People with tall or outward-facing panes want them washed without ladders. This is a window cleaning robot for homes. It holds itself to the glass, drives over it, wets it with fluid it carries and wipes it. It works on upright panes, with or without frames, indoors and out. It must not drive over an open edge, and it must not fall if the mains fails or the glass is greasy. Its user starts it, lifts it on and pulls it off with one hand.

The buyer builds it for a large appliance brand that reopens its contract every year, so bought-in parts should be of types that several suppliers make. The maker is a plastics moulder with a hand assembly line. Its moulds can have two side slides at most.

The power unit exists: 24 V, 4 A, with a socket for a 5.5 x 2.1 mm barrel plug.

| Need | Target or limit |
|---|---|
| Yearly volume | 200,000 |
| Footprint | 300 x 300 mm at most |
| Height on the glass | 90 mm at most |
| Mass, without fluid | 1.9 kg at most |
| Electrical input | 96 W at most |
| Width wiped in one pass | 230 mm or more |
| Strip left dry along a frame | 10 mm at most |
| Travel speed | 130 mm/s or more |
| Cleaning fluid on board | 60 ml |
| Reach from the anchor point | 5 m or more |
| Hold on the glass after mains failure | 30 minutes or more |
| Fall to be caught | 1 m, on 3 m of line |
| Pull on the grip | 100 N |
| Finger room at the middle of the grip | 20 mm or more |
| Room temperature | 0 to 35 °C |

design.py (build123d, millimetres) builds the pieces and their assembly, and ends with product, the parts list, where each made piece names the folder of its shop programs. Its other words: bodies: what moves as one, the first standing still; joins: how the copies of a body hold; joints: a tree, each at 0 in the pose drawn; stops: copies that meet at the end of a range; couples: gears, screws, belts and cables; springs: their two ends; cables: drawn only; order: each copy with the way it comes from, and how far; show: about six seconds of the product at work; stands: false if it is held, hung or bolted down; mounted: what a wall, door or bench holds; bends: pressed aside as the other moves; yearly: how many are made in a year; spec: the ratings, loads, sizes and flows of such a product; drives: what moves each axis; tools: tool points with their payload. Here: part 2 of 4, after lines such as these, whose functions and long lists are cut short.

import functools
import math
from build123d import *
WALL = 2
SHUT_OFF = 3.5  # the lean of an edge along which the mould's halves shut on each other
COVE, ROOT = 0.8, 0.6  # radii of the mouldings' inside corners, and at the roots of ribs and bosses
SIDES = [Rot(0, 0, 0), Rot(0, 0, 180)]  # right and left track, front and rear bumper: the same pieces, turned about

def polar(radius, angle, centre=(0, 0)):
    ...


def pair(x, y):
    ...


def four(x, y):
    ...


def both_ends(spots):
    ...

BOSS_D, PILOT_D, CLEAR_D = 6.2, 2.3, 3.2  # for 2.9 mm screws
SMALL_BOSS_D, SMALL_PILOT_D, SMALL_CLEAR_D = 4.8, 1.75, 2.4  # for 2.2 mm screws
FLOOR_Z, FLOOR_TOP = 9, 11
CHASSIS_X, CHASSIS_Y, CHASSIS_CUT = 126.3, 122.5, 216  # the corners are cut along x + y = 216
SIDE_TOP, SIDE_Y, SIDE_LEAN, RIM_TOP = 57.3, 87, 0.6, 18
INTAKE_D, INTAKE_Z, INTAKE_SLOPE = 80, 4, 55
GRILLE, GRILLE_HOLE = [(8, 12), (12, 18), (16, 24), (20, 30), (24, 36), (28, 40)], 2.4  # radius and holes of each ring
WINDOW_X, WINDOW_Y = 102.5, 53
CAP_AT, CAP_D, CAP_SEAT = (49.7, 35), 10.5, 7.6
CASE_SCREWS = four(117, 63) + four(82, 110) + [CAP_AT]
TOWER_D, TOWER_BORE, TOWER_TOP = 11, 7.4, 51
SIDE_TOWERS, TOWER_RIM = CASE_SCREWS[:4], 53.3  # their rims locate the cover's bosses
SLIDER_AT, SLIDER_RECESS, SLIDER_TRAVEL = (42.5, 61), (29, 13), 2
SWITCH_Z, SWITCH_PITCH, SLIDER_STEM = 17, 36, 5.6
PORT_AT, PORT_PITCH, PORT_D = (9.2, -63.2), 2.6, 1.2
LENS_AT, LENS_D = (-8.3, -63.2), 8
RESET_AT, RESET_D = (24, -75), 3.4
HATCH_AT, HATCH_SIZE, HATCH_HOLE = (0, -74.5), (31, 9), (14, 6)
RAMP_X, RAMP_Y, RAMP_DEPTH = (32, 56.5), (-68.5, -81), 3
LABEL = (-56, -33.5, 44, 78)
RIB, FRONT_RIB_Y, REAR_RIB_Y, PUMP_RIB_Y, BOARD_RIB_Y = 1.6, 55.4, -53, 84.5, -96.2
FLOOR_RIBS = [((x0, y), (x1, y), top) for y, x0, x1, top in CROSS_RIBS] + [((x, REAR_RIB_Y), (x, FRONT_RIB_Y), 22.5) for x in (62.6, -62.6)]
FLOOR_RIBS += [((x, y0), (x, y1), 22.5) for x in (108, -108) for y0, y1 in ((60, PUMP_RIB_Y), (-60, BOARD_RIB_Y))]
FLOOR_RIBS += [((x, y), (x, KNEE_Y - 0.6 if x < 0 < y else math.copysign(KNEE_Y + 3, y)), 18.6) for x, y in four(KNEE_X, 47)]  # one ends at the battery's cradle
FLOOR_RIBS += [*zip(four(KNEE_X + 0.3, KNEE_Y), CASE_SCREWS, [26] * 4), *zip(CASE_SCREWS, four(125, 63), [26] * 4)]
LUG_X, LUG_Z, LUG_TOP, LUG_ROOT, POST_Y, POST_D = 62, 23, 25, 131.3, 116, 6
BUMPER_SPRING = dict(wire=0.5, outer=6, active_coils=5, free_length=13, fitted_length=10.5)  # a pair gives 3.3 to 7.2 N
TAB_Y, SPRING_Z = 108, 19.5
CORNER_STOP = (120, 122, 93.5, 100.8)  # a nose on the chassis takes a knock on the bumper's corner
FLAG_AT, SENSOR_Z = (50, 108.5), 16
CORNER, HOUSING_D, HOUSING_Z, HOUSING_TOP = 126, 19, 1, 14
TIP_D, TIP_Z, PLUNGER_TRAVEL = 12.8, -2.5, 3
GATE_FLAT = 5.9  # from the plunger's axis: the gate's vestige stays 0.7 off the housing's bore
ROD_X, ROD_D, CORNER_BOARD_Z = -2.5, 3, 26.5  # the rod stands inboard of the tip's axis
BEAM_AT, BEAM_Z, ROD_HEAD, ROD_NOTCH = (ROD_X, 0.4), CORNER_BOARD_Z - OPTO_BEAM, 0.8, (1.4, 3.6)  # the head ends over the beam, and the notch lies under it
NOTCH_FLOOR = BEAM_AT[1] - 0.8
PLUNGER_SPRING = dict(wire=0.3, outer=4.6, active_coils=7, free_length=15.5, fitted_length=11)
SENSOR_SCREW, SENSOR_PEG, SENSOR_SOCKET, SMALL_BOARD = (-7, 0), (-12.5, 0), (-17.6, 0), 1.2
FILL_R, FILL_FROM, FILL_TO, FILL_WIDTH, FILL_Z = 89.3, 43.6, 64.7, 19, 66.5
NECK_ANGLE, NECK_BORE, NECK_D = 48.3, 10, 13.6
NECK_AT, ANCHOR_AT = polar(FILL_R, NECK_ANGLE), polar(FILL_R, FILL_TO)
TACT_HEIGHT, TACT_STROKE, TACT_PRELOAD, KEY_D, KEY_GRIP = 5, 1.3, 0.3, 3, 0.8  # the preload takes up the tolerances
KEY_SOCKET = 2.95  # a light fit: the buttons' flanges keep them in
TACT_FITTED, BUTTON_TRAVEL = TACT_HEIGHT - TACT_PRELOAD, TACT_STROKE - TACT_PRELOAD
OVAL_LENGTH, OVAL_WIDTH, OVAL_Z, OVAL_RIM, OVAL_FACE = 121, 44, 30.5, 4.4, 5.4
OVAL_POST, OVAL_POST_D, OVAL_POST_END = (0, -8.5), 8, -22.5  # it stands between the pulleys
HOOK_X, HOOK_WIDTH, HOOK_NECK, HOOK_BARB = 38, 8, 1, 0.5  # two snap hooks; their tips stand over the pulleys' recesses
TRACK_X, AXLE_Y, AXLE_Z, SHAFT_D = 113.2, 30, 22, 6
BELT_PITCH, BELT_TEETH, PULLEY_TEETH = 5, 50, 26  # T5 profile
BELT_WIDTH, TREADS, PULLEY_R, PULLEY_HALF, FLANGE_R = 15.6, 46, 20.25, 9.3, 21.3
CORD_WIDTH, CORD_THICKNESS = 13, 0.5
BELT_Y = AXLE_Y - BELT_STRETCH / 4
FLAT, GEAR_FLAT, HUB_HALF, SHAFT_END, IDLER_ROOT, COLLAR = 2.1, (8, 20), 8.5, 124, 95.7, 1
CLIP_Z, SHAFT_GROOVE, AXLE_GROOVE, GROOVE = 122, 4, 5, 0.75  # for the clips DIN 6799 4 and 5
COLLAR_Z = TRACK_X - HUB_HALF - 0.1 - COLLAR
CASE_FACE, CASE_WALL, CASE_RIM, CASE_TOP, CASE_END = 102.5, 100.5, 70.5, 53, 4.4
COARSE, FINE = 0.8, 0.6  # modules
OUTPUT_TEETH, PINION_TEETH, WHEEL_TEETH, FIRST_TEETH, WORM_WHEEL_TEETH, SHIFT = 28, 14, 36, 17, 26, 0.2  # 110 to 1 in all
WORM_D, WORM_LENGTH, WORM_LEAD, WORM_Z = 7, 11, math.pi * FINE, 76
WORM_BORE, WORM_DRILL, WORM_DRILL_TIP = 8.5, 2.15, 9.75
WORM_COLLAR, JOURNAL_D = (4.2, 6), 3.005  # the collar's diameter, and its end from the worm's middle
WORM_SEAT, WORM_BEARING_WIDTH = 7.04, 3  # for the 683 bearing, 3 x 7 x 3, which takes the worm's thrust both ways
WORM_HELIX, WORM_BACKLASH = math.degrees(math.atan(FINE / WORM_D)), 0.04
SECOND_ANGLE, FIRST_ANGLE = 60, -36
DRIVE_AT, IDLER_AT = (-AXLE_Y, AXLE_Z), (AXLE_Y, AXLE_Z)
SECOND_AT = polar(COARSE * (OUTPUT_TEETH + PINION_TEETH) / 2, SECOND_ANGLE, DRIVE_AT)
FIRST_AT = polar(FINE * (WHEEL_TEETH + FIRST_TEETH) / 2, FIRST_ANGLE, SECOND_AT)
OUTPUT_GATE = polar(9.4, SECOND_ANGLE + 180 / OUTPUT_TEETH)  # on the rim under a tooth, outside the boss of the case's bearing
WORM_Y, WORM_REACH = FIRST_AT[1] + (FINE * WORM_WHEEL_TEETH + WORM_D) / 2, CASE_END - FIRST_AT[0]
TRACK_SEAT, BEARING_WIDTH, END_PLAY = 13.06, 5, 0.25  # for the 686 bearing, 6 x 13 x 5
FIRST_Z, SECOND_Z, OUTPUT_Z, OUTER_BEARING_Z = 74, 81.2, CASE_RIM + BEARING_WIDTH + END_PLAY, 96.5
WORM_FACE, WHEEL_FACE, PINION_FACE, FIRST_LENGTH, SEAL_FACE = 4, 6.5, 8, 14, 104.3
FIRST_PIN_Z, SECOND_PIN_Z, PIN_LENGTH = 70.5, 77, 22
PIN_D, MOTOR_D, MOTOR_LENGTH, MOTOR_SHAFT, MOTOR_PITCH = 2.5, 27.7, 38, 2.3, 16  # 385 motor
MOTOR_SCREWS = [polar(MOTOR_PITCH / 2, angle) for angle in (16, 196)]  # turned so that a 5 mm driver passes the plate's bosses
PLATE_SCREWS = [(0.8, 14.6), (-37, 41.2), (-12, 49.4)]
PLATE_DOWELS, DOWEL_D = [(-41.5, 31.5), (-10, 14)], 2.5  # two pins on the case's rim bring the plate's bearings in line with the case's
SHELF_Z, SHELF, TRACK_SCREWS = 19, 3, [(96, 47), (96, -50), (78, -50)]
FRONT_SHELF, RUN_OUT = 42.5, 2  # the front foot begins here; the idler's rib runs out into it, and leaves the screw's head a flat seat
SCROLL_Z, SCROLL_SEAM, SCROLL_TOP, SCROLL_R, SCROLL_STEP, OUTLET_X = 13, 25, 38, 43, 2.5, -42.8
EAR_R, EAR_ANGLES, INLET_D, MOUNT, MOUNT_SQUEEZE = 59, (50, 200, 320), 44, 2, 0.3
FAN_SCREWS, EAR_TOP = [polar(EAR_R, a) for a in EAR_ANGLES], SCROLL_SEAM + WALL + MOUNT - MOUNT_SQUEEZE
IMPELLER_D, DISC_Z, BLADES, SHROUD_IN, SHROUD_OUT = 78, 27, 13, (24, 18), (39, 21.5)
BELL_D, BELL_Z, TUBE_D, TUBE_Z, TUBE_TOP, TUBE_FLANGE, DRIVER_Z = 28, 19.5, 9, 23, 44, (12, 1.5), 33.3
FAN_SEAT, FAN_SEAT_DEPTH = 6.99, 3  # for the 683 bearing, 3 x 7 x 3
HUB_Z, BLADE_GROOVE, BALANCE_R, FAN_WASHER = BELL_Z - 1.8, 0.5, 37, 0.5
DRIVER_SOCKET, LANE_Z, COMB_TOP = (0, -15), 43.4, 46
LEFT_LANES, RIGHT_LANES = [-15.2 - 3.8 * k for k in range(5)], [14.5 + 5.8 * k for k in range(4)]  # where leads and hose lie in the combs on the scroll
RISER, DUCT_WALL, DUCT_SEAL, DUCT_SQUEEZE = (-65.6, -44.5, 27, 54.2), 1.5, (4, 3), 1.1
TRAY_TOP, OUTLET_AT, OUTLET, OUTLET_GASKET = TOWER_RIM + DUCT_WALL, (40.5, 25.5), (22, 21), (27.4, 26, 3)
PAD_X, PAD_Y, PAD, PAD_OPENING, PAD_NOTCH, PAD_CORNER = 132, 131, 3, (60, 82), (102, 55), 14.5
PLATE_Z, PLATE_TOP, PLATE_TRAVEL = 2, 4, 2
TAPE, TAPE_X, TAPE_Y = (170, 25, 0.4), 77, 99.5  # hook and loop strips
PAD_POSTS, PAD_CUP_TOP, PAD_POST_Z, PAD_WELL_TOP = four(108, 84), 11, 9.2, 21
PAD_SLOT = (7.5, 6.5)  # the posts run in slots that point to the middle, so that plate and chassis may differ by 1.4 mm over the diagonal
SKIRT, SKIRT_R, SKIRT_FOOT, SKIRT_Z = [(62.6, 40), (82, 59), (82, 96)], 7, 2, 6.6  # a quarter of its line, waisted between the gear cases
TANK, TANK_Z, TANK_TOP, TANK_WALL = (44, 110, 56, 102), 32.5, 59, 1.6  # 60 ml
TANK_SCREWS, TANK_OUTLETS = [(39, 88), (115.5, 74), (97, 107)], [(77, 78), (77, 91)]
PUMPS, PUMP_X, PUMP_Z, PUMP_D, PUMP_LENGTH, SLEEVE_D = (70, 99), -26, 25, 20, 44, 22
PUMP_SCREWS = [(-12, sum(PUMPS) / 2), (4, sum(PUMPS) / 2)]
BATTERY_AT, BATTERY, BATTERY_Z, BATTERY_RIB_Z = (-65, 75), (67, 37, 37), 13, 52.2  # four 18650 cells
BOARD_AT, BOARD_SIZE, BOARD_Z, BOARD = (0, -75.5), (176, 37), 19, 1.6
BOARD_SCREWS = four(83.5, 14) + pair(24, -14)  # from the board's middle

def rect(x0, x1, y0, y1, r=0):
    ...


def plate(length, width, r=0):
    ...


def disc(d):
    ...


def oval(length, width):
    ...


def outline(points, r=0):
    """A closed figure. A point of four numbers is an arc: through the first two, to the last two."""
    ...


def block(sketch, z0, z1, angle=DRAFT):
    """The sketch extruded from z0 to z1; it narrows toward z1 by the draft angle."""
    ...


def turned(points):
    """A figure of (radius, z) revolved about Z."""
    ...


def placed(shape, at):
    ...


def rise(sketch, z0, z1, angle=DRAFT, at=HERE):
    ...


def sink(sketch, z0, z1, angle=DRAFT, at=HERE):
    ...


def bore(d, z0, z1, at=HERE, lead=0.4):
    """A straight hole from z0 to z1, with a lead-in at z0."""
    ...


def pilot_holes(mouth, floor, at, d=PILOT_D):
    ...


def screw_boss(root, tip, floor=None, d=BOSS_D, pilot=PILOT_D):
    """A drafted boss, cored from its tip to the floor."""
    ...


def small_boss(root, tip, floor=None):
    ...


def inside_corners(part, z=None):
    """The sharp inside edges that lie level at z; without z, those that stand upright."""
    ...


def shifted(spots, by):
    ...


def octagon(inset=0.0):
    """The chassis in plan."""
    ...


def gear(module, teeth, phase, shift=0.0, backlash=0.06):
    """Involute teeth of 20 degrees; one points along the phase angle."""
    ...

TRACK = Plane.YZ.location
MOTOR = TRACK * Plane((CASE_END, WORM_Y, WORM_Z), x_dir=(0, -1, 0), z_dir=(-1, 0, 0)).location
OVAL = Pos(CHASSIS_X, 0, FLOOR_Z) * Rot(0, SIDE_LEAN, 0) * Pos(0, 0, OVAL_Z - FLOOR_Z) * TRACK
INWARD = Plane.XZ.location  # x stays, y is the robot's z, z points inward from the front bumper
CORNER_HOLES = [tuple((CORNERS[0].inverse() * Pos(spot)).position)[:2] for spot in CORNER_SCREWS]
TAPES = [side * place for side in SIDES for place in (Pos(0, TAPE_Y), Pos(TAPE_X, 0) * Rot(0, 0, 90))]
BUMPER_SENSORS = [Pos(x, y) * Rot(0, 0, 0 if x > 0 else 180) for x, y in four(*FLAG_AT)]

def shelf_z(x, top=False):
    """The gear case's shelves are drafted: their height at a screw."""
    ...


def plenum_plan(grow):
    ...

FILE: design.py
def make_corner_housing():
    """+x points out along the diagonal."""
    (x, y), under = CORNER_HOLES[1], HOUSING_TOP - WALL
    board = Pos(BEAM_AT)
    with BuildPart() as part:
        rise(disc(HOUSING_D), HOUSING_TOP, HOUSING_Z)
        fillet(part.edges().filter_by(GeomType.CIRCLE).sort_by(Axis.Z)[0], 0.8)
        chamfer(part.edges().filter_by(GeomType.CIRCLE).sort_by(Axis.Z)[-1], 0.4)
        rise(outline([(-3, 6), (x, abs(y) + 4.5), (x - 5, abs(y) + 1), (x - 5, -abs(y) - 1), (x, -abs(y) - 4.5), (-3, -6)], 2), under, HOUSING_TOP, 0)  # flange
        add(board * Pos(SENSOR_SCREW) * small_boss(HOUSING_TOP, CORNER_BOARD_Z))
        rise(disc(3.6), HOUSING_TOP, CORNER_BOARD_Z, at=[board * Pos(SENSOR_PEG)])
        rise(disc(1.8), CORNER_BOARD_Z, CORNER_BOARD_Z + 1.8, 5, [board * Pos(SENSOR_PEG)])
        sink(disc(TIP_D + 0.55), HOUSING_Z, under, 0.6)
        bore(ROD_D + 0.3, under, HOUSING_TOP, [(ROD_X, 0)], 0.3)
        sink(disc(CLEAR_D), under, HOUSING_TOP, 0, CORNER_HOLES)
    return part.part


def make_plunger():
    top, seat, r = HOUSING_TOP - WALL - PLUNGER_TRAVEL, HOUSING_TOP - WALL - PLUNGER_SPRING["fitted_length"], ROD_D / 2
    with BuildPart() as part:
        add(turned([(0, TIP_Z), (3.7, TIP_Z + 1, TIP_D / 2, seat + 0.5), (TIP_D / 2 - 0.1, top - 0.3), (TIP_D / 2 - 0.4, top), (5.3, top), (5.1, seat), (0, seat)]))
        rise(rect(-2.6, 2.6, -5.5, 1.1 - GATE_FLAT), seat, top - 0.3, 0.6)  # a flat for the gate, and the wall behind it
        sink(rect(-5, 5, -8, -GATE_FLAT), 0, top, -0.6)
        # rod with a groove for the clip; its notched end is the flag
        add(Pos(ROD_X, 0) * turned([(0, seat - 0.3), (r, seat - 0.3), (r - 0.13, HOUSING_TOP), (1.15, HOUSING_TOP), (1.15, HOUSING_TOP + 0.65), (r - 0.13, HOUSING_TOP + 0.65),
                                    (r - 0.2, BEAM_Z + ROD_HEAD - 0.2), (r - 0.4, BEAM_Z + ROD_HEAD), (0, BEAM_Z + ROD_HEAD)]))
        sink(rect(ROD_X - 2, ROD_X + 2, NOTCH_FLOOR, 2), BEAM_Z - ROD_NOTCH[0], BEAM_Z - ROD_NOTCH[1], 0)
    return part.part


def oval_hook():
    """It catches behind the chassis' wall."""
    neck, barb, catch = HOOK_X + HOOK_NECK, HOOK_X + HOOK_NECK + HOOK_BARB, -WALL - 0.1
    side = outline([(HOOK_X - 0.06, OVAL_FACE - 1), (HOOK_X, catch - 1.4), (neck - 0.3, catch - 1.4), (barb, catch - 0.3), (barb, catch), (neck, catch), (neck, 0), (barb, 0), (barb + 0.05, OVAL_FACE - 1)])
    return INWARD * block(side, -HOOK_WIDTH, HOOK_WIDTH, 0) & block(plate(OVAL_LENGTH, HOOK_WIDTH + 0.1), OVAL_FACE, -2 * WALL, 0.6)


def oval_holes():
    """The windows for an oval cover's hooks, and the hole for its post."""
    window = block(rect(HOOK_X - 0.9, HOOK_X + HOOK_NECK + 0.05, -HOOK_WIDTH / 2 - 0.15, HOOK_WIDTH / 2 + 0.15), 1, -WALL - 1, 0)
    return placed(window, SIDES) + placed(block(disc(OVAL_POST_D + 0.2), 1, -WALL - 1, 0), [OVAL_POST])


def make_oval_cover():
    with BuildPart() as part:
        rise(oval(OVAL_LENGTH, OVAL_WIDTH), 0, OVAL_RIM, 2)
        fillet(part.edges().group_by(Axis.Z)[-1], 0.8)
        rise(oval(OVAL_LENGTH - 7.5, OVAL_WIDTH - 5), OVAL_RIM, OVAL_FACE, 5)
        chamfer(part.edges().group_by(Axis.Z)[-1], 0.4)
        sink(oval(OVAL_LENGTH - 3.6, OVAL_WIDTH - 3.6), 0, OVAL_RIM - 1.5, 2)
        sink(oval(OVAL_LENGTH - 10.5, OVAL_WIDTH - 8), 0, OVAL_FACE - 1.6, 2)
        add(placed(oval_hook(), SIDES))
        rise(disc(OVAL_POST_D), OVAL_FACE - 1, OVAL_POST_END, 0.6, [OVAL_POST])
        sink(disc(OVAL_POST_D - 2.6), OVAL_POST_END, OVAL_FACE - 1.6, 0.6, [OVAL_POST])
    return part.part


# Pad
def pad_plan(x, y, corner, opening):
    with BuildSketch() as sketch:
        add(outline([(x, y), (0, y - 1, -x, y), (-x, -y), (0, 1 - y, x, -y)]))
        with Locations(*four(CORNER, CORNER)):
            Circle(corner, mode=Mode.SUBTRACT)
        fillet(sketch.vertices(), 3)
        add(plate(2 * opening[0], 2 * opening[1], 5), mode=Mode.SUBTRACT)
    return sketch.sketch


def make_pad():
    with BuildPart() as part:
        with BuildSketch() as sketch:
            add(pad_plan(PAD_X, PAD_Y, PAD_CORNER, PAD_OPENING))
            add(placed(rect(PAD_NOTCH[0], 150, -PAD_NOTCH[1], PAD_NOTCH[1], 3), SIDES), mode=Mode.SUBTRACT)
            fillet([v for v in sketch.vertices() if abs(v.X) > PAD_X - 0.1 and abs(v.Y) < PAD_NOTCH[1] + 0.1], 3)
        extrude(amount=PAD, dir=(0, 0, 1))
    return part.part


def make_pad_plate():
    stop = FLOOR_Z - PLATE_TRAVEL
    with BuildPart() as part:
        rise(pad_plan(PAD_X - 1.6, PAD_Y - 2, PAD_CORNER + 0.5, (PAD_OPENING[0] + 1, PAD_OPENING[1] + 1)), PLATE_Z, PLATE_TOP, 0)
        rise(rect(CHASSIS_X - 2, PAD_X - 1.8, -PAD_NOTCH[1], PAD_NOTCH[1], 1), PLATE_TOP, PLATE_TOP + 1.6, 2, SIDES)  # rails outside the tracks
        sink(rect(WINDOW_X, CHASSIS_X - 2.4, -WINDOW_Y, WINDOW_Y, 3), PLATE_Z, stop, 0, SIDES)
        # ribs, which also stop it on the chassis, and cups for the screws
        for length, y in ((112, 92), (112, 111), (182, 125)):
            rise(plate(length, 1.4), PLATE_TOP, stop, at=[(0, y), (0, -y)])
        rise(plate(1.4, 14), PLATE_TOP, stop, at=four(30, 118))
        rise(plate(1.4, 27.4), PLATE_TOP, stop, at=four(90.3, 111.5))
        rise(plate(1.4, 46), PLATE_TOP, stop, at=four(90.3, 75) + four(122, 80))
        rise(plate(32, 1.4), PLATE_TOP, stop, at=four(106, 57.7))
        rise(disc(12.6), PLATE_TOP, PAD_CUP_TOP, at=PAD_POSTS)
        sink(plate(TAPE[0] + 0.6, TAPE[1] + 0.6, 0.5), PLATE_Z, PLATE_Z + 2 * TAPE[2], 0, TAPES)
        sink(disc(10.2), PLATE_Z, PAD_POST_Z, at=PAD_POSTS)
        slots = [Pos(x, y) * Rot(0, 0, math.degrees(math.atan2(y, x))) for x, y in PAD_POSTS]
        sink(oval(*PAD_SLOT), PAD_CUP_TOP, PAD_POST_Z, 0, slots)
        sink(oval(PAD_SLOT[0] + 0.6, PAD_SLOT[1] + 0.6), PAD_CUP_TOP, PAD_CUP_TOP - 0.4, 45, slots)
    return part.part


def skirt_plan(grow):
    with BuildSketch() as sketch:
        add(outline(both_ends(SKIRT + [(-x, y) for x, y in SKIRT[::-1]]), SKIRT_R))
        if grow:
            offset(amount=grow)
    return sketch.sketch


def make_skirt():
    """Its foot sits in the chassis' groove, and its lip lies on the pad plate."""
    with BuildPart() as part:
        rise(skirt_plan(SKIRT_FOOT + 0.03), FLOOR_Z, SKIRT_Z, 0)
        rise(skirt_plan(SKIRT_FOOT + 0.03), SKIRT_Z, PLATE_TOP - 0.2, -45)
        sink(skirt_plan(SKIRT_FOOT - 1), SKIRT_Z, PLATE_TOP - 0.2, -45)
        sink(skirt_plan(-0.24), FLOOR_Z, SKIRT_Z, 2)
    return part.part


# Chassis
def ramp(grow=0.0):
    """Two finger hollows at the rear edge of the pad's opening."""
    side = outline([(RAMP_Y[0] + 4 * grow, FLOOR_Z - 0.01), (RAMP_Y[1] - grow, FLOOR_Z + RAMP_DEPTH + grow), (RAMP_Y[1] - grow - 0.1, FLOOR_Z - 0.01)])
    return placed(TRACK * block(side, RAMP_X[0] - grow, RAMP_X[1] + grow, 0), [(0, 0), (-sum(RAMP_X), 0)])


def chassis_frame():
    """Floor, walls, ribs, towers, posts and cradles, with their inside corners rounded."""
    filler = polar(3.4, 127, TANK_SCREWS[1])  # it fills the slit between a well and the tank's boss
    with BuildPart() as part:
        rise(octagon(), FLOOR_Z, SIDE_TOP, -SIDE_LEAN)
        sink(octagon(WALL), FLOOR_TOP, SIDE_TOP, -SIDE_LEAN)
        sink(rect(-140, 140, SIDE_Y, 140), RIM_TOP, SIDE_TOP, -SHUT_OFF, SIDES)  # the ends are open behind the bumpers
        for start, end, top in FLOOR_RIBS:
            rise(rect(0, math.dist(start, end), -RIB / 2, RIB / 2), FLOOR_TOP, top, 0.6, [Plane(start, x_dir=Vector(end) - Vector(start), z_dir=(0, 0, 1)).location])
        rise(disc(TOWER_D), FLOOR_TOP, TOWER_TOP, at=CASE_SCREWS[4:])
        rise(disc(TOWER_D), FLOOR_TOP, TOWER_RIM, at=SIDE_TOWERS)
        rise(disc(17.6), FLOOR_TOP, PAD_WELL_TOP + WALL, at=PAD_POSTS)
        rise(disc(3.6), FLOOR_TOP, PAD_WELL_TOP + WALL, at=[filler])
        rise(rect(2.5, 5, -0.7, 0.7), FLOOR_TOP, 2 * SCROLL_SEAM - EAR_TOP, at=[Pos(spot) * Rot(0, 0, 90 * k) for spot in FAN_SCREWS for k in range(4)])
        add(placed(screw_boss(FLOOR_TOP, EAR_TOP, d=POST_D), FAN_SCREWS) + placed(screw_boss(FLOOR_TOP, TANK_Z), TANK_SCREWS) + placed(screw_boss(FLOOR_TOP, PUMP_Z + 2), PUMP_SCREWS))
        rise(disc(BOSS_D + 0.2), FLOOR_TOP, BOARD_Z, at=shifted(BOARD_SCREWS, BOARD_AT))
        add(placed(screw_boss(FLOOR_TOP, LUG_TOP + 0.3, d=POST_D - 0.1), four(LUG_X, POST_Y)))
        rise(plate(4, 1.4), FLOOR_TOP, LUG_Z - 0.1, at=[spot for x in (LUG_X - 4.6, LUG_X + 4.6) for spot in four(x, POST_Y)])
        saddle = block(rect(-0.8, 0.8, PUMPS[0] - 10, PUMPS[1] + 10), FLOOR_TOP, PUMP_Z - 4) - placed(TRACK * block(disc(SLEEVE_D - 0.2), -5, 5, 0), [Pos(0, y, PUMP_Z) for y in PUMPS])
        add([Pos(x, 0) * (saddle - block(disc(4), FLOOR_TOP, 40, 0).moved(Pos(0, y))) for x, y in PUMP_SCREWS])
        rise(plate(1.4, 12), FLOOR_TOP, PUMP_Z - 6.5, at=[(x, y) for x in (PUMP_X - 0.9, PUMP_X + PUMP_LENGTH + 0.9) for y in PUMPS])
        add(Pos(BATTERY_AT) * (block(plate(BATTERY[0] + 3.8, BATTERY[1] + 3.8, 3.1), FLOOR_TOP, 28, 0.6) - block(plate(BATTERY[0] + 0.6, BATTERY[1] + 0.6, 1.5), FLOOR_TOP, 28, -0.6)))
        fillet([edge for edge in inside_corners(part) if math.dist(tuple(edge @ 0.5)[:2], filler) > 2], COVE)
        fillet(inside_corners(part, FLOOR_TOP), ROOT)
        sink(rect(WINDOW_X, CHASSIS_X - WALL - 0.1, -WINDOW_Y - 2.8, WINDOW_Y + 2.8), FLOOR_TOP, FLOOR_TOP + 1, 0, SIDES)  # the fenders sit flat
    return part.part


def chassis_fittings():
    """What stands low on the floor: the backs of the underside's recesses, the skirt's groove, short bosses and the springs' channels."""
    stop, seat = block(rect(*CORNER_STOP), FLOOR_Z, RIM_TOP, -SIDE_LEAN), TAB_Y - BUMPER_SPRING["fitted_length"]
    with BuildPart() as part:
        add(placed(stop, SIDES) + placed(stop.mirror(Plane.YZ), SIDES))
        add([block(skirt_plan(SKIRT_FOOT + 1.2), FLOOR_Z, SKIRT_Z + 0.6, 0) - block(skirt_plan(SKIRT_FOOT), FLOOR_Z, 0, 0), block(skirt_plan(0), FLOOR_Z, SKIRT_Z, 0) - block(skirt_plan(-1.2), FLOOR_Z, 0, 0)])
        add([shape & block(plate(200, 200), FLOOR_Z + 1, 30, 0) for shape in ramp(WALL)])
        rise(oval(SLIDER_RECESS[0] + 3.6, SLIDER_RECESS[1] + 3.6), FLOOR_TOP, FLOOR_TOP + 1.8, 5, [SLIDER_AT])
        rise(plate(HATCH_SIZE[0] + 3.6, HATCH_SIZE[1] + 3.6, 3), FLOOR_TOP, FLOOR_TOP + 1.4, 5, [HATCH_AT])
        rise(disc(CAP_D + 3), FLOOR_TOP, FLOOR_TOP + 1, 5, [CAP_AT])
        add([Pos(spot) * screw_boss(FLOOR_TOP, shelf_z(abs(spot[0]))) for spot in both_ends(TRACK_SCREWS)])
        add(placed(small_boss(FLOOR_TOP, SWITCH_Z), shifted(pair(SWITCH_PITCH / 2, 0), SLIDER_AT)))
        rise(plate(14, 10.2), FLOOR_TOP + 1.5, SWITCH_Z, at=[SLIDER_AT])  # the switch closes this shaft against the suction
        rise(plate(RIB, CHASSIS_Y - POST_Y - 3), FLOOR_TOP, RIM_TOP - 0.4, at=four(LUG_X, (CHASSIS_Y + POST_Y + 1) / 2))  # ties the bumpers' posts to the rim
        channels = [turn * Pos(x, 0) for turn in SIDES for x in (LUG_X, -LUG_X)]
        rise(outline([(-4.8, seat - 1.6), (4.8, seat - 1.6), (4.8, TAB_Y), (3.3, TAB_Y), (3.3, seat - 0.1), (-3.3, seat - 0.1), (-3.3, TAB_Y), (-4.8, TAB_Y)]), FLOOR_TOP, LUG_Z - 0.1, 0.6, channels)
        rise(rect(-1.1, 1.1, seat - 1, TAB_Y - 0.2), FLOOR_TOP, SPRING_Z - 2.6, at=[place * Pos(side * 2.6, 0) for place in channels for side in (1, -1)])  # the spring lies on two ledges, and the wedge passes between them
        rise(disc(SMALL_BOSS_D + 0.1), FLOOR_TOP, SENSOR_Z, at=[spot * Pos(SENSOR_SCREW) for spot in BUMPER_SENSORS])
        add(placed(turned([(0, FLOOR_TOP - 0.5), (1.8, FLOOR_TOP - 0.5), (1.8, SENSOR_Z), (0.9, SENSOR_Z), (0.75, SENSOR_Z + 1.8), (0, SENSOR_Z + 1.8)]), [spot * Pos(SENSOR_PEG) for spot in BUMPER_SENSORS]))
        rise(plate(1.4, BATTERY[1] + 1), FLOOR_TOP, BATTERY_Z, at=shifted(pair(20, 0), BATTERY_AT))
        rise(disc(11), FLOOR_TOP, BOARD_Z - 1.4, at=[PORT_AT])
        rise(disc(RESET_D + 3), FLOOR_TOP, FLOOR_TOP + 2, at=[RESET_AT])
        add(block(disc(INTAKE_D + 14), FLOOR_TOP, FLOOR_TOP + 1.4, 0) - block(disc(INTAKE_D + 11), FLOOR_TOP, 20, 0))  # it rings the fan's gasket
    return part.part

def chassis_openings():
    """The windows of the tracks, the underside's recesses and holes, and the bores of towers and wells."""
    with BuildPart() as part:
        rise(disc(14.3), FLOOR_Z, PAD_WELL_TOP)
        add(screw_boss(PAD_WELL_TOP, PAD_POST_Z, d=POST_D), mode=Mode.SUBTRACT)
        fillet([edge for edge in part.edges().group_by(Axis.Z)[-1] if edge.radius > PILOT_D], ROOT)
        add(placed(part.part, PAD_POSTS), mode=Mode.REPLACE)
        rise(rect(WINDOW_X, CHASSIS_X - WALL - 0.1, -WINDOW_Y, WINDOW_Y, 2), FLOOR_Z, FLOOR_TOP, 0, SIDES)
        rise(rect(CASE_RIM - 2.5, WINDOW_X + 3, -AXLE_Y - 10.5, -AXLE_Y + 10.5, 1), FLOOR_Z, FLOOR_TOP, 0, SIDES)
        add([side * OVAL * hole for side in SIDES for hole in oval_holes()])
        rise(disc(TOWER_BORE), FLOOR_Z, TOWER_TOP - WALL, at=CASE_SCREWS)
        rise(disc(CLEAR_D), TOWER_TOP, TOWER_TOP - WALL, 0, CASE_SCREWS)
        add(ramp())
        rise(disc(CAP_D), FLOOR_Z, FLOOR_Z + 1, 0, [CAP_AT])
        rise(disc(CAP_SEAT), FLOOR_Z, FLOOR_Z + 4, 0, [CAP_AT])
        rise(oval(*SLIDER_RECESS), FLOOR_Z, FLOOR_TOP, 2, [SLIDER_AT])
        rise(plate(SLIDER_STEM + 2 * SLIDER_TRAVEL + 1, SLIDER_STEM + 0.8), FLOOR_TOP, SWITCH_Z, 0.6, [SLIDER_AT])
        rise(plate(*HATCH_SIZE, 1.8), FLOOR_Z, FLOOR_Z + 1.4, 0, [HATCH_AT])
        rise(plate(*HATCH_HOLE, 1.5), FLOOR_Z, BOARD_Z, 0, [HATCH_AT])
        rise(rect(*LABEL, 1), FLOOR_Z, FLOOR_Z + 0.2, 0)
        rise(disc(8), BOARD_Z, FLOOR_TOP, at=[PORT_AT])
        rise(disc(PORT_D), FLOOR_Z, FLOOR_TOP, 0, shifted([(k * PORT_PITCH, 0) for k in (-1, 0, 1)], PORT_AT))
        rise(disc(INTAKE_D - 4), FLOOR_TOP, INTAKE_Z + WALL, 50)
        rise(disc(GRILLE_HOLE), INTAKE_Z, INTAKE_Z + WALL, 0, [polar(radius, 90 + 360 * k / count) for radius, count in GRILLE for k in range(count)])
    return part.part


def make_chassis():
    with BuildPart() as part:
        add(chassis_frame())
        add([chassis_fittings(), block(disc(INTAKE_D), FLOOR_Z, INTAKE_Z, INTAKE_SLOPE)])
        bore(BOSS_D + 0.6, TOWER_RIM, TOWER_TOP, SIDE_TOWERS, 0.7)
        pilot_holes(BOARD_Z, FLOOR_TOP - 0.6, shifted(BOARD_SCREWS, BOARD_AT))
        pilot_holes(SENSOR_Z, FLOOR_TOP - 0.8, [spot * Pos(SENSOR_SCREW) for spot in BUMPER_SENSORS], SMALL_PILOT_D)
        bore(LENS_D, FLOOR_TOP, FLOOR_Z, [LENS_AT], 0.3)
        bore(RESET_D, FLOOR_TOP + 2, FLOOR_Z, [RESET_AT], 0.3)
        add(chassis_openings(), mode=Mode.SUBTRACT)
    return part.part


def make_slider():
    with BuildPart() as part:
        rise(oval(22.6, 8.8), FLOOR_TOP - 0.2, FLOOR_Z + 0.1, 2)
        rise(plate(SLIDER_STEM, SLIDER_STEM), FLOOR_TOP - 0.2, SWITCH_Z - 0.4, 0.6)  # socket for the switch
        sink(plate(3.08, 3.08), SWITCH_Z, FLOOR_TOP, 0)
    return part.part


def make_screw_cap():
    with BuildPart() as part:
        add(turned([(0, 0), (CAP_D / 2 - 0.15, 0), (CAP_D / 2 - 0.15, 1), (CAP_SEAT / 2 + 0.03, 1), (CAP_SEAT / 2 + 0.03, 2.2),
                    (CAP_SEAT / 2 + 0.25, 2.8), (CAP_SEAT / 2 - 0.4, 4), (2.3, 4), (2.2, 1.5), (0, 1.5)]))  # its bead seals
    return part.part


def make_hatch():
    with BuildPart() as part:
        rise(plate(HATCH_SIZE[0] - 0.5, HATCH_SIZE[1] - 0.5, 1.6), 0, 1.4, 0)
        rise(plate(HATCH_HOLE[0] + 0.5, HATCH_HOLE[1] + 0.5, 1.7), 1.4, 3.4, 1)  # plug
        sink(plate(HATCH_HOLE[0] - 2.6, HATCH_HOLE[1] - 2.6, 0.5), 3.4, 1.4, 1)
    return part.part


def make_lens():
    with BuildPart() as part:
        add(turned([(0, 0), (LENS_D / 2 - 0.3, 0), (LENS_D / 2 - 0.05, 0.3), (LENS_D / 2 - 0.05, 2), (5, 2), (5, 3.2), (1.6, 3.2), (1.5, 8), (0, 8)]))
    return part.part


def make_reset_button():
    top = BOARD_Z - TACT_FITTED - FLOOR_Z
    with BuildPart() as part:
        add(turned([(0, 0.1), (RESET_D / 2 - 0.5, 0.1), (RESET_D / 2 - 0.3, 0.4), (RESET_D / 2 - 0.25, 4), (2.8, 4), (2.8, top + KEY_GRIP), (0, top + KEY_GRIP)]))
        sink(disc(KEY_SOCKET), top + KEY_GRIP, top, 0)  # socket on the switch's key
    return part.part


# Track units but for the belt and the pulleys' rims
def case_plan(inset=0.0):
    """The gear chamber: it dips through the floor under the output gear."""
    dip = COARSE * (OUTPUT_TEETH / 2 + 1) + 0.5 + WALL - inset
    rear, front, low, top = -AXLE_Y - 14.5 + inset, CASE_END - inset, FLOOR_TOP + inset, CASE_TOP - inset
    with BuildSketch() as sketch:
        add(outline([(rear, low), (front, low), (front, top), (-29 + inset / 2, top), (rear, 39 - inset / 2)], 3 - inset))
        with Locations(DRIVE_AT):
            Circle(dip - 0.2)
    return sketch.sketch


def fender_plan(grow=0.0):
    r, low = AXLE_Z + 1.4 + grow, FLOOR_TOP - (grow < 1)
    return outline([(-AXLE_Y - r, low), (AXLE_Y + r, low), (AXLE_Y + r, AXLE_Z), (*polar(r, 45, IDLER_AT), AXLE_Y, AXLE_Z + r), (-AXLE_Y, AXLE_Z + r), (*polar(r, 135, DRIVE_AT), -AXLE_Y - r, AXLE_Z)])


def track_screw_places():
    """Upright in the robot, seen from the plane of the track unit."""
    return [TRACK.inverse() * Pos(spot) for spot in TRACK_SCREWS]


def make_gear_case():
    with BuildPart() as part:
        rise(rect(-60, 60, 0, 60), CASE_FACE, CASE_WALL, 0)  # trimmed once its corners are rounded
        rise(case_plan(), CASE_WALL, CASE_RIM, 0.6)
        sink(case_plan(WALL), CASE_WALL, CASE_RIM, -0.6)
        sink(rect(0, 10, WORM_Y - 12.3, WORM_Y + 12.4), CASE_RIM, WORM_Z + 8.4, 0.6)  # the motor's bracket closes this
        rise(disc(16.6), CASE_WALL, OUTER_BEARING_Z, at=[DRIVE_AT])
        rise(disc(6.4), CASE_WALL, FIRST_Z + FIRST_LENGTH + 0.2, 0.6, [FIRST_AT])
        rise(disc(6.4), CASE_WALL, SECOND_Z + WHEEL_FACE + PINION_FACE + 0.2, 0.6, [SECOND_AT])
        rise(disc(BOSS_D + 0.8), CASE_WALL, CASE_RIM, 0.6, PLATE_SCREWS)
        rise(disc(4.2), CASE_WALL, CASE_RIM, 0.6, PLATE_DOWELS)
        rise(disc(11), CASE_WALL, IDLER_ROOT - WALL, at=[IDLER_AT])
        low, high = AXLE_Z - RIB / 2, AXLE_Z + RIB / 2
        rise(outline([(CASE_END - 1, low), (FRONT_SHELF + RUN_OUT, low), (FRONT_SHELF, high), (CASE_END - 1, high)]), CASE_WALL, CASE_FACE - 7, 0.6)
        rise(rect(FRONT_SHELF, 52, SHELF_Z, SHELF_Z + SHELF), CASE_WALL, 91.5, 0.6)
        rise(rect(-54, -43.5, SHELF_Z, SHELF_Z + SHELF), CASE_WALL, 73.5, 0.6)
        fillet(inside_corners(part), COVE)
        fillet(inside_corners(part, CASE_WALL), ROOT)
        rise(fender_plan(WALL), CASE_FACE, SHAFT_END, 0.6)
        sink(fender_plan(), CASE_FACE, SHAFT_END, -0.6)
        rise(disc(11), CASE_FACE, COLLAR_Z, 0, [IDLER_AT])
        rise(disc(16.6), CASE_FACE, SEAL_FACE, 0, [DRIVE_AT])
        fillet(inside_corners(part, CASE_FACE), COVE)
        sink(plate(200, 200) - fender_plan(WALL) - case_plan(), CASE_WALL - 1, CASE_FACE + 1, 0)
        r, tip = DOWEL_D / 2, CASE_RIM - WALL
        add(placed(turned([(0, CASE_RIM + 0.5), (r, CASE_RIM + 0.5), (r, tip + 0.4), (r - 0.3, tip), (0, tip)]), PLATE_DOWELS))
        # seats and holes
        bore(TRACK_SEAT, OUTER_BEARING_Z, OUTER_BEARING_Z + BEARING_WIDTH, [DRIVE_AT])
        sink(disc(10.2), OUTER_BEARING_Z, SEAL_FACE - 1.2, 0, [DRIVE_AT])
        sink(disc(SHAFT_D + 1), CASE_WALL, SEAL_FACE, 0, [DRIVE_AT])
        bore(SHAFT_D - 0.06, COLLAR_Z, IDLER_ROOT - 0.4, [IDLER_AT])
        bore(PIN_D + 0.05, FIRST_Z + FIRST_LENGTH + 0.2, FIRST_PIN_Z + PIN_LENGTH + 0.3, [FIRST_AT], 0.3)
        sink(disc(3), CASE_FACE, FIRST_PIN_Z + PIN_LENGTH + 2, at=[FIRST_AT])
        bore(PIN_D + 0.05, SECOND_Z + WHEEL_FACE + PINION_FACE + 0.2, SECOND_PIN_Z + PIN_LENGTH + 0.8, [SECOND_AT], 0.3)
        pilot_holes(CASE_RIM, CASE_RIM + 9, PLATE_SCREWS)
        sink(disc(3.8), CASE_FACE + COVE, CASE_RIM + 10.6, 0.6, PLATE_SCREWS)
        sink(disc(CLEAR_D), SHELF_Z - 0.2, SHELF_Z + SHELF + 0.2, 0, track_screw_places())
    return part.part


def worm_seat():
    """The room for the worm's bearing, from the motor's face along its axis."""
    r, mouth = WORM_SEAT / 2, WORM_REACH + WORM_COLLAR[1]
    floor = mouth + WORM_BEARING_WIDTH
    return turned([(0, mouth - 1), (r + 0.3, mouth - 1), (r + 0.3, mouth), (r, mouth + 0.3), (r, floor), (2.8, floor), (2.8, floor + 0.4), (0, floor + 0.4)])


def make_gear_plate():
    back = CASE_RIM - WALL
    with BuildPart() as part:
        rise(case_plan(0.3), CASE_RIM, back, 0)
        rise(disc(16.6), CASE_RIM, CASE_RIM + BEARING_WIDTH, at=[DRIVE_AT])
        rise(disc(6), CASE_RIM, FIRST_Z - 0.2, at=[FIRST_AT])
        rise(disc(5.8), CASE_RIM, SECOND_Z - 0.2, at=[SECOND_AT])
        rise(rect(-10, 2.1, WORM_Y - 12.1, WORM_Y - 10.8), CASE_RIM, CASE_RIM + 3, 0)
        rise(rect(-8, 2.1, WORM_Y + 10.9, WORM_Y + 12.2), CASE_RIM, CASE_RIM + 3, 0)
        rise(rect(CASE_END - 2.48, CASE_END + 1, WORM_Y - 12.2, WORM_Y + 12.3), back, WORM_Z + 8.2, 0.6)  # the motor's bracket
        sink(rect(CASE_END, CASE_END + 2, 0, CASE_TOP), back, WORM_Z + 9, 0)
        mouth = FIRST_AT[0] - WORM_COLLAR[1]
        rise(rect(mouth - WORM_BEARING_WIDTH - 1.8, mouth, WORM_Y - 4.8, WORM_Y + 4.8), CASE_RIM, SECOND_Z - 0.3, 0.6)  # lug for the worm's bearing
        bore(DOWEL_D + 0.1, CASE_RIM, back, PLATE_DOWELS[:1], 0.2)
        sink(oval(DOWEL_D + 0.6, DOWEL_D + 0.1), back, CASE_RIM, 0, [Plane(PLATE_DOWELS[1], x_dir=Vector(PLATE_DOWELS[1]) - Vector(PLATE_DOWELS[0]), z_dir=(0, 0, 1)).location])
        bore(TRACK_SEAT, CASE_RIM + BEARING_WIDTH, CASE_RIM, [DRIVE_AT])
        sink(disc(10), CASE_RIM, CASE_RIM - 0.6, 0, [DRIVE_AT])
        bore(PIN_D + 0.05, FIRST_Z - 0.2, FIRST_PIN_Z, [FIRST_AT], 0.3)
        bore(PIN_D + 0.05, SECOND_Z - 0.2, SECOND_PIN_Z, [SECOND_AT], 0.3)
        sink(disc(2.6), back, SECOND_PIN_Z - 1.6, at=[SECOND_AT])
        sink(disc(CLEAR_D), back, CASE_RIM, 0, PLATE_SCREWS)
        motor = TRACK.inverse() * MOTOR
        bore(10.1, 0, 2.6, [motor], 0.3)
        sink(disc(2.7), 0, 2.6, 0, [motor * Pos(spot) for spot in MOTOR_SCREWS])
        add(motor * worm_seat(), mode=Mode.SUBTRACT)
    return part.part


def make_worm():
    """One start, right-handed; a groove faces +x at the middle. Its journal runs in a ball bearing."""
    tip, root, slope = WORM_D / 2 + FINE, WORM_D / 2 - 1.25 * FINE, math.tan(math.radians(20))
    gap = lambda r: WORM_LEAD / 4 + (r - WORM_D / 2) * slope
    with BuildPart() as groove:
        section = outline([(root, -gap(root)), (tip + 0.1, -gap(tip + 0.1)), (tip + 0.1, gap(tip + 0.1)), (root, gap(root))])
        sweep(Plane.XZ * section, Edge.make_helix(WORM_LEAD, WORM_LEAD, WORM_D / 2), is_frenet=True)
    with BuildPart() as part:
        Cylinder(tip, WORM_LENGTH, rotation=(0, 0, 90))
        for k in range(-4, 4):
            add(Pos(0, 0, k * WORM_LEAD) * groove.part, mode=Mode.SUBTRACT)
        (collar, seat), r, floor = WORM_COLLAR, JOURNAL_D / 2, WORM_BORE - WORM_LENGTH / 2
        end = seat + WORM_BEARING_WIDTH
        add(turned([(0, 0), (collar / 2, 0), (collar / 2, seat), (r, seat), (r, end - 0.2), (r - 0.2, end), (0, end)]))
        bore(MOTOR_SHAFT - 0.02, -WORM_LENGTH / 2, floor, lead=0.3)
        tip_z = WORM_DRILL_TIP - WORM_LENGTH / 2
        add(turned([(0, 0), (WORM_DRILL / 2, 0), (WORM_DRILL / 2, tip_z - 0.3 * WORM_DRILL), (0, tip_z)]), mode=Mode.SUBTRACT)  # the drill's point
    return part.part


def make_worm_gear(hobbed=True):
    """The helical wheel on the worm, with the first pinion."""
    radius = FINE * WORM_WHEEL_TEETH / 2
    twist = math.degrees(WORM_FACE * math.tan(math.radians(WORM_HELIX)) / radius)
    with BuildPart() as part:
        if hobbed:
            add(Solid.extrude_linear_with_rotation(gear(FINE, WORM_WHEEL_TEETH, 90 - twist / 2, backlash=WORM_BACKLASH).face(), (0, 0, 0), (0, 0, WORM_FACE), twist))
        else:
            rise(disc(2 * radius + 2 * FINE), 0, WORM_FACE, 0)
        rise(disc(12.4), WORM_FACE, FIRST_LENGTH - WHEEL_FACE - 1, 5)
        rise(gear(FINE, FIRST_TEETH, FIRST_ANGLE + 180, SHIFT), FIRST_LENGTH - WHEEL_FACE - 1, FIRST_LENGTH, 0)
        add(block(disc(10.4), 0, 4.4, 3) - block(disc(5.4), 0, 4.4, -3), mode=Mode.SUBTRACT)
        bore(PIN_D + 0.1, 0, FIRST_LENGTH, lead=0.3)
    return part.part


def make_middle_gear():
    with BuildPart() as part:
        rise(gear(FINE, WHEEL_TEETH, FIRST_ANGLE + 180 / WHEEL_TEETH, -SHIFT), 0, WHEEL_FACE, 0)
        rise(gear(COARSE, PINION_TEETH, SECOND_ANGLE + 180, SHIFT), WHEEL_FACE, WHEEL_FACE + PINION_FACE, 0)
        add(block(disc(16), 0, WHEEL_FACE - 2.2, 3) - block(disc(5.6), 0, WHEEL_FACE - 2.2, -3), mode=Mode.SUBTRACT)
        bore(PIN_D + 0.1, 0, WHEEL_FACE + PINION_FACE, lead=0.3)
    return part.part


def shaft_in_gear():
    return Pos(0, 0, CASE_RIM - OUTPUT_Z) * make_drive_shaft()


def make_output_gear(on_shaft=True):
    """Moulded on its shaft, whose sunk flat keys it and holds it both ways."""
    low, high = (SECOND_Z + WHEEL_FACE - OUTPUT_Z + z for z in (0.5, PINION_FACE))
    length = OUTER_BEARING_Z - END_PLAY - OUTPUT_Z
    with BuildPart() as part:
        rise(gear(COARSE, OUTPUT_TEETH, SECOND_ANGLE + 180 / OUTPUT_TEETH, -SHIFT), low, high, 0)
        sink(disc(15.6), low, low + 2.4, 3)
        sink(disc(15.6), high, high - 2.4, 3)
        add(turned([(0, 0), (4.1, 0), (4.8, 2), (5, low + 3), (4.9, high), (4.1, length), (0, length)]))
        rise(disc(1.5), high, length, 5, [OUTPUT_GATE])  # stub of the sprue
        if on_shaft:
            add(shaft_in_gear(), mode=Mode.SUBTRACT)
    return part.part


def clip_end(origin, groove):
    """The outer end of a shaft or axle, as radius and z."""
    r, clip, end = SHAFT_D / 2, CLIP_Z - origin, SHAFT_END - origin
    return [(r, clip), (groove / 2, clip), (groove / 2, clip + GROOVE), (r, clip + GROOVE), (r, end - 0.3), (r - 0.3, end), (0, end)]


def make_drive_shaft():
    r, length = SHAFT_D / 2, SHAFT_END - CASE_RIM
    with BuildPart() as part:
        add(turned([(0, 0), (r - 0.4, 0), (r, 0.4), *clip_end(CASE_RIM, SHAFT_GROOVE)]))
        sink(rect(-4, 4, FLAT, 4), *GEAR_FLAT, 0)
        sink(rect(-4, 4, FLAT, 4), TRACK_X - HUB_HALF - CASE_RIM, length, 0)
    return part.part


def make_idler_axle():
    # its root is knurled up to the collar; the knurl is not drawn
    r, collar = SHAFT_D / 2, COLLAR_Z - IDLER_ROOT
    with BuildPart() as part:
        add(turned([(0, 0), (r - 0.4, 0), (r, 0.7), (r, collar), (4.5, collar), (4.5, collar + COLLAR), (r, collar + COLLAR), *clip_end(IDLER_ROOT, AXLE_GROOVE)]))
    return part.part


def pulley_pocket(top):
    """One of six between hub, rim and spokes."""
    with BuildSketch() as sketch:
        add((disc(34.8) - disc(10.1)) & outline([(1.1, 0), polar(30, -30, (1.1, 0)), polar(30, 30, (1.1, 0))]))
        fillet(sketch.vertices(), 1)
    with BuildPart() as part:
        rise(sketch.sketch, top, 1.6)
        fillet(part.edges().group_by(Axis.Z)[0], ROOT)
    return part.part


def pulley_half(keyed):
    """Two of these, peg in hole, make a flanged T5 pulley."""
    rim = PULLEY_HALF - 1.3
    with BuildSketch() as teeth:
        Circle(PULLEY_R)
        groove = outline([(PULLEY_R - 1.4, -0.95), (PULLEY_R + 0.2, -1.6), (PULLEY_R + 0.2, 1.6), (PULLEY_R - 1.4, 0.95)])
        add([Rot(0, 0, 90 + 360 * k / PULLEY_TEETH) * groove for k in range(PULLEY_TEETH)], mode=Mode.SUBTRACT)
    with BuildPart() as part:
        extrude(teeth.sketch, rim, dir=(0, 0, 1))
        add(turned([(0, rim), (FLANGE_R - 1, rim), (FLANGE_R, rim + 0.3), (FLANGE_R, PULLEY_HALF), (0, PULLEY_HALF)]))
        sink(disc(35.2), PULLEY_HALF, rim - 1, 1)
        rise(disc(9.8), rim - 1, HUB_HALF)
        add(placed(pulley_pocket(rim - 1), [Rot(0, 0, 60 * k) for k in range(6)]), mode=Mode.SUBTRACT)
        rise(disc(2.5), 0, -1.5, 3, [(12, 0)])
        sink(disc(2.6), 0, 1.6, 0, [(-12, 0)])
        if keyed:
            sink(disc(SHAFT_D + 0.06) - rect(-4, 4, FLAT + 0.03, 4), 0, HUB_HALF, 0)
        else:
            bore(SHAFT_D + 0.2, HUB_HALF, 0)
    return part.part


def make_drive_pulley():
    return pulley_half(True)


def make_idler_pulley():
    return pulley_half(False)


def along_belt(fraction, radius):
    """A place on the belt at that radius, with +y pointing out of it; 0 is the top of the drive pulley."""
    run, wrap = 2 * BELT_Y, math.pi * radius
    half, s = divmod(fraction * 2 * (run + wrap), run + wrap)
    spot = Pos(s - BELT_Y, 0) if s <= run else Pos(BELT_Y, 0) * Rot(0, 0, -180 * (s - run) / wrap)
    return Rot(0, 0, 180 * half) * spot


def make_belt_cord():
    # polyester cord, 24 N per mm of stretch, wound on the core of the belt's mould; its turns are drawn as one band
    inner, outer = PULLEY_R + 0.02, PULLEY_R + 0.02 + CORD_THICKNESS
    with BuildPart() as part:
        rise(oval(2 * (BELT_Y + outer), 2 * outer) - oval(2 * (BELT_Y + inner), 2 * inner), -CORD_WIDTH / 2, CORD_WIDTH / 2, 0)
    return part.part


def make_belt():
    pitch_r, inner = BELT_PITCH * PULLEY_TEETH / (2 * math.pi), PULLEY_R + 0.02
    flank = [(0.78, inner - 1.2), (1.2, inner - 0.35), (1.2, inner + 0.1)]
    tooth = outline(flank + [(-x, y) for x, y in flank[::-1]])
    with BuildPart() as part:
        rise(oval(2 * (BELT_Y + AXLE_Z), 2 * AXLE_Z), -BELT_WIDTH / 2, BELT_WIDTH / 2, 0)
        chamfer(part.edges().group_by(Axis.Z)[0] + part.edges().group_by(Axis.Z)[-1], 0.8)
        sink(oval(2 * (BELT_Y + inner), 2 * inner), -BELT_WIDTH / 2, BELT_WIDTH / 2, 0)
        rise(tooth, -BELT_WIDTH / 2, BELT_WIDTH / 2, 0, [along_belt(k / BELT_TEETH, pitch_r) for k in range(BELT_TEETH)])
        sink(rect(-0.4, 0.4, AXLE_Z - 0.6, AXLE_Z + 1), -BELT_WIDTH, BELT_WIDTH, 0, [along_belt((k + 0.3) / TREADS, AXLE_Z) for k in range(TREADS)])
        add(make_belt_cord(), mode=Mode.SUBTRACT)
    return part.part


# Fan
def scroll_plan(grow=0.0, duct=0.0):
    """A spiral of four quarter circles that widens with the flow, and its outlet."""
    h, points = SCROLL_STEP / 2, []
    side = OUTLET_AT[0] - OUTLET[0] / 2 - 0.3 - grow
    for k, centre in enumerate([(-h, -h), (h, -h), (h, h), (-h, h)]):
        r, start = SCROLL_R + k * SCROLL_STEP + grow, 90 + 90 * k
        first = math.degrees(math.acos((side - 1.2 + h) / r)) if k == 0 else 0  # the tongue ends in a land
        points += [polar(r, start + first, centre)] * (k == 0) + [(*polar(r, start + (first + 90) / 2, centre), *polar(r, start + 90, centre))]
    tongue, top = points[0][0], points[-1][-1]
    return outline(points + [(OUTLET_X - duct, top), (OUTLET_X - duct, side), (tongue, side)])


def scroll_room(far):
    """The air's room in one half. It runs out through the outlet, where the mould's core shuts on the cavity, so its sides lean."""
    way = math.copysign(1, far - SCROLL_SEAM)
    with BuildPart() as part:
        rise(scroll_plan(0, 3), SCROLL_SEAM, far - way * WALL, SHUT_OFF)
        fillet([edge for edge in part.edges().group_by(Axis.Z, reverse=way < 0)[-1] if edge.center().X > OUTLET_X - 2], WALL / 2)
    return part.part


def scroll_shell(far):
    """One half of the scroll, from the seam to its face at far."""
    way = math.copysign(1, far - SCROLL_SEAM)
    with BuildPart() as part:
        rise(scroll_plan(WALL), SCROLL_SEAM, far)
        fillet(inside_corners(part), ROOT)
        fillet([edge for edge in part.edges().group_by(Axis.Z, reverse=way < 0)[-1] if abs(edge.center().X - OUTLET_X) > 0.3], 1.5 * WALL)
        rise(disc(11.6), SCROLL_SEAM, SCROLL_SEAM + way * WALL, 0, FAN_SCREWS)
        rise(rect(42, EAR_R, -5.8, 5.8), SCROLL_SEAM, SCROLL_SEAM + way * WALL, 0, [Rot(0, 0, angle) for angle in EAR_ANGLES])
        add(scroll_room(far), mode=Mode.SUBTRACT)
        sink(disc(POST_D + 0.6), SCROLL_SEAM, SCROLL_SEAM + way * WALL, 0, FAN_SCREWS)
    return part.part


def make_scroll_base():
    r, floor = INLET_D / 2, SCROLL_Z + WALL
    with BuildPart() as part:
        add(scroll_shell(SCROLL_Z))
        rise(scroll_plan(0.9, -3) - scroll_plan(0, 2), SCROLL_SEAM, SCROLL_SEAM + 1, 0)  # lip
        add(turned([(0, floor), (r + 1.3, floor), (r + 1.2, floor + 2.4), (0, floor + 2.4)]))  # the inlet reaches into the shroud
        fillet(inside_corners(part, floor), ROOT)
        add(turned([(0, SCROLL_Z), (r + 2, SCROLL_Z), (r + 0.65, SCROLL_Z + 0.6, r + 0.1, floor), (r, floor + 2.4), (0, floor + 2.4)]), mode=Mode.SUBTRACT)
    return part.part


def make_scroll_lid():
    with BuildPart() as part:
        add(scroll_shell(SCROLL_TOP))
        sink(scroll_plan(1, -2.9), SCROLL_SEAM, SCROLL_SEAM + 1.15, 0)
        rise(disc(TUBE_D + 5), SCROLL_TOP, TUBE_TOP - TUBE_FLANGE[1])
        rise(rect(6, 36, -0.7, 0.7), SCROLL_TOP, SCROLL_TOP + 3, at=[Rot(0, 0, 60 * k) for k in range(6)])
        for lanes in (LEFT_LANES, RIGHT_LANES):  # combs for the leads
            pitch = lanes[1] - lanes[0]
            rise(plate(1.4, 4), SCROLL_TOP, COMB_TOP, at=[(lanes[0] + (k - 0.5) * pitch, 0) for k in range(len(lanes) + 1)])
        fillet(inside_corners(part, SCROLL_TOP), ROOT)
        bore(TUBE_D + 0.08, TUBE_TOP - TUBE_FLANGE[1], SCROLL_TOP - WALL)
        sink(plate(13.2, 6.6, 0.5), SCROLL_TOP, SCROLL_TOP - WALL, 0, [DRIVER_SOCKET])
    return part.part


def shroud_z(r):
    return SHROUD_IN[1] + (r - SHROUD_IN[0]) * (SHROUD_OUT[1] - SHROUD_IN[1]) / (SHROUD_OUT[0] - SHROUD_IN[0])


def blades():
    """Backward-curved; their ends reach into the shroud."""
    tip, eye = IMPELLER_D / 2 - 0.8, SHROUD_IN[0] + 0.9
    blade = outline([polar(eye, 0), (*polar(32.2, -19), *polar(tip, -36)), polar(tip, -38), polar(tip - 0.7, -38), (*polar(32.2, -23.6), *polar(eye, -4.4))])
    under = turned([(20, 10), (45, 10), (45, shroud_z(45) - BLADE_GROOVE), (20, shroud_z(20) - BLADE_GROOVE)])
    return [block(Rot(0, 0, 360 * (k + 0.6) / BLADES) * blade, DISC_Z, SHROUD_IN[1] - 1, 0.6) - under for k in range(BLADES)]


def make_impeller():
    """Blades under a disc. Six crush ribs centre its hub on the motor's bell, and the rim on its back holds the balancing putty."""
    back = DISC_Z + 1.5
    with BuildPart() as part:
        rise(disc(IMPELLER_D), DISC_Z, back, 0)
        add(blades())
        add(turned([(BALANCE_R, back), (BALANCE_R + 1.2, back), (BALANCE_R + 1.1, back + 1.5), (BALANCE_R + 0.1, back + 1.5)]))
        add(turned([(0, HUB_Z), (BELL_D / 2 - 0.5, HUB_Z), (BELL_D / 2 + 0.9, BELL_Z - 1.1, BELL_D / 2 + 1.5, BELL_Z + 0.5), (BELL_D / 2 + 1.7, DISC_Z), (0, DISC_Z)]))
        fillet(inside_corners(part, DISC_Z), ROOT)
        sink(disc(BELL_D + 0.4), back, BELL_Z, 0.6)
        fillet(inside_corners(part, BELL_Z), COVE)
        rise(disc(1.4), BELL_Z, DISC_Z, 0, [polar(BELL_D / 2 + 0.67, 60 * k) for k in range(6)])
        sink(disc(BELL_D + 1.2), back, DISC_Z + 1, 45)
    return part.part


def make_shroud():
    """A groove for each blade centres it for the weld."""
    (eye, low), (tip, high) = SHROUD_IN, SHROUD_OUT
    with BuildPart() as part:
        add(turned([(eye, low), (tip, high), (tip, high - 1.6), (eye + 1.3, low - 1.3), (eye + 1.2, low - 2.2), (eye, low - 2.2)]))
        add(blades(), mode=Mode.SUBTRACT)
    return part.part


def riser(inset):
    """The duct's upright part; its floor slopes up over the chassis' rib."""
    x0, x1, y0, y1 = RISER
    with BuildPart() as part:
        rise(rect(x0 + inset, x1 - inset, y0 + inset, y1 - inset, 2.7 - inset), TRAY_TOP, SCROLL_Z + inset - 0.5)
        split(bisect_by=Plane((x0 + 14, 0, SCROLL_Z), z_dir=(8, 0, 7)).offset(inset))
        if inset:
            fillet([edge for edge in part.edges() if max((edge @ 0).Z, (edge @ 1).Z) < TRAY_TOP - 1], DUCT_WALL / 3)
    return part.part


def duct_window():
    return TRACK * block(Pos(OUTLET_AT) * plate(*OUTLET, 1), RISER[1] + 2, RISER[1] - 3, 0)


def make_exhaust_duct():
    """It stands on its foot and on two towers, and the cover's rib holds it down."""
    towers = [spot for spot in SIDE_TOWERS if spot[0] < 0]
    with BuildPart() as part:
        rise(plenum_plan(DUCT_SEAL[0] / 2) & rect(WALL - CHASSIS_X - 0.1, 0, -70, 70), TOWER_RIM, TRAY_TOP, 0)
        add(riser(0))
        fillet(inside_corners(part, TOWER_RIM), COVE)
        rise(disc(TOWER_D + 2.2), TRAY_TOP, TOWER_RIM - 2.5, at=towers)
        rise(plate(4, 1.4), SCROLL_Z, FLOOR_TOP, at=[(RISER[1] - 3.5, OUTLET_AT[0])])
        add([riser(DUCT_WALL), duct_window()], mode=Mode.SUBTRACT)
        sink(disc(TOWER_D - 0.3), TOWER_RIM - 2.5, TOWER_RIM, 5, towers)
        sink(disc(BOSS_D + 1.6), TRAY_TOP, TOWER_RIM, 0, towers)
    return part.part


def make_duct_seal():
    with BuildPart() as part:
        extrude(plenum_plan(DUCT_SEAL[0] / 2) - plenum_plan(-DUCT_SEAL[0] / 2), DUCT_SEAL[1], dir=(0, 0, 1))
    return part.part


def make_outlet_gasket():
    with BuildPart() as part:
        extrude(plate(*OUTLET_GASKET[:2], 1) - plate(OUTLET[0] - 0.6, OUTLET[1] - 1, 1), OUTLET_GASKET[2], dir=(0, 0, 1))
    return part.part


def make_bearing_tube():
    """The impeller's thrust draws its flange down onto the lid."""
    r, seat, length = TUBE_D / 2, FAN_SEAT / 2, TUBE_TOP - TUBE_Z
    rim, flange = TUBE_FLANGE[0] / 2, length - TUBE_FLANGE[1]
    with BuildPart() as part:
        add(turned([(seat + 0.2, 0), (r - 0.3, 0), (r, 0.3), (r, flange), (rim, flange), (rim, length), (seat + 0.2, length),
                    (seat, length - 0.2), (seat, length - FAN_SEAT_DEPTH), (3, length - FAN_SEAT_DEPTH), (3, FAN_SEAT_DEPTH), (seat, FAN_SEAT_DEPTH), (seat, 0.2)]))
    return part.part


def flat_ring(outer, inner, thickness):
    with BuildPart() as part:
        with BuildSketch():
            Circle(outer / 2)
            Circle(inner / 2, mode=Mode.SUBTRACT)
        extrude(amount=thickness)
    return part.part


def make_fan_gasket():
    return flat_ring(INTAKE_D + 10, INTAKE_D - 3, 3)


def make_fan_mount():
    return flat_ring(10, POST_D + 0.2, MOUNT)


def make_neck_seal():
    return flat_ring(NECK_D + 6.4, NECK_D - 0.4, 3)


def make_port_seal():
    return flat_ring(12, 6, 2)


def flat_pad(length, width, thickness):
    with BuildPart() as part:
        extrude(plate(length, width, 1), thickness, dir=(0, 0, 1))
    return part.part


def make_battery_pad():
    return flat_pad(56, 26, 3)

# Spray and tether clamp
def tank_plan(inset=0.0):
    return rect(TANK[0] + inset, TANK[1] - inset, TANK[2] + inset, TANK[3] - inset, 5 - inset)


def make_tank():
    with BuildPart() as part:
        rise(tank_plan(), TANK_Z + TANK_WALL, TANK_TOP)
        fillet(part.edges().group_by(Axis.Z)[-1], 2.4)
        rise(disc(NECK_D), TANK_TOP, FILL_Z - 0.1, at=[NECK_AT])
        sink(tank_plan(TANK_WALL), TANK_Z, TANK_TOP - TANK_WALL)
        fillet(inside_corners(part, TANK_TOP - TANK_WALL), COVE)
        fillet(inside_corners(part, TANK_TOP), ROOT)
        sink(disc(NECK_BORE + 0.1), FILL_Z, TANK_TOP - TANK_WALL, 0.6, [NECK_AT])
        sink(disc(NECK_BORE + 1), FILL_Z, FILL_Z - 0.6, 45, [NECK_AT])
    return part.part
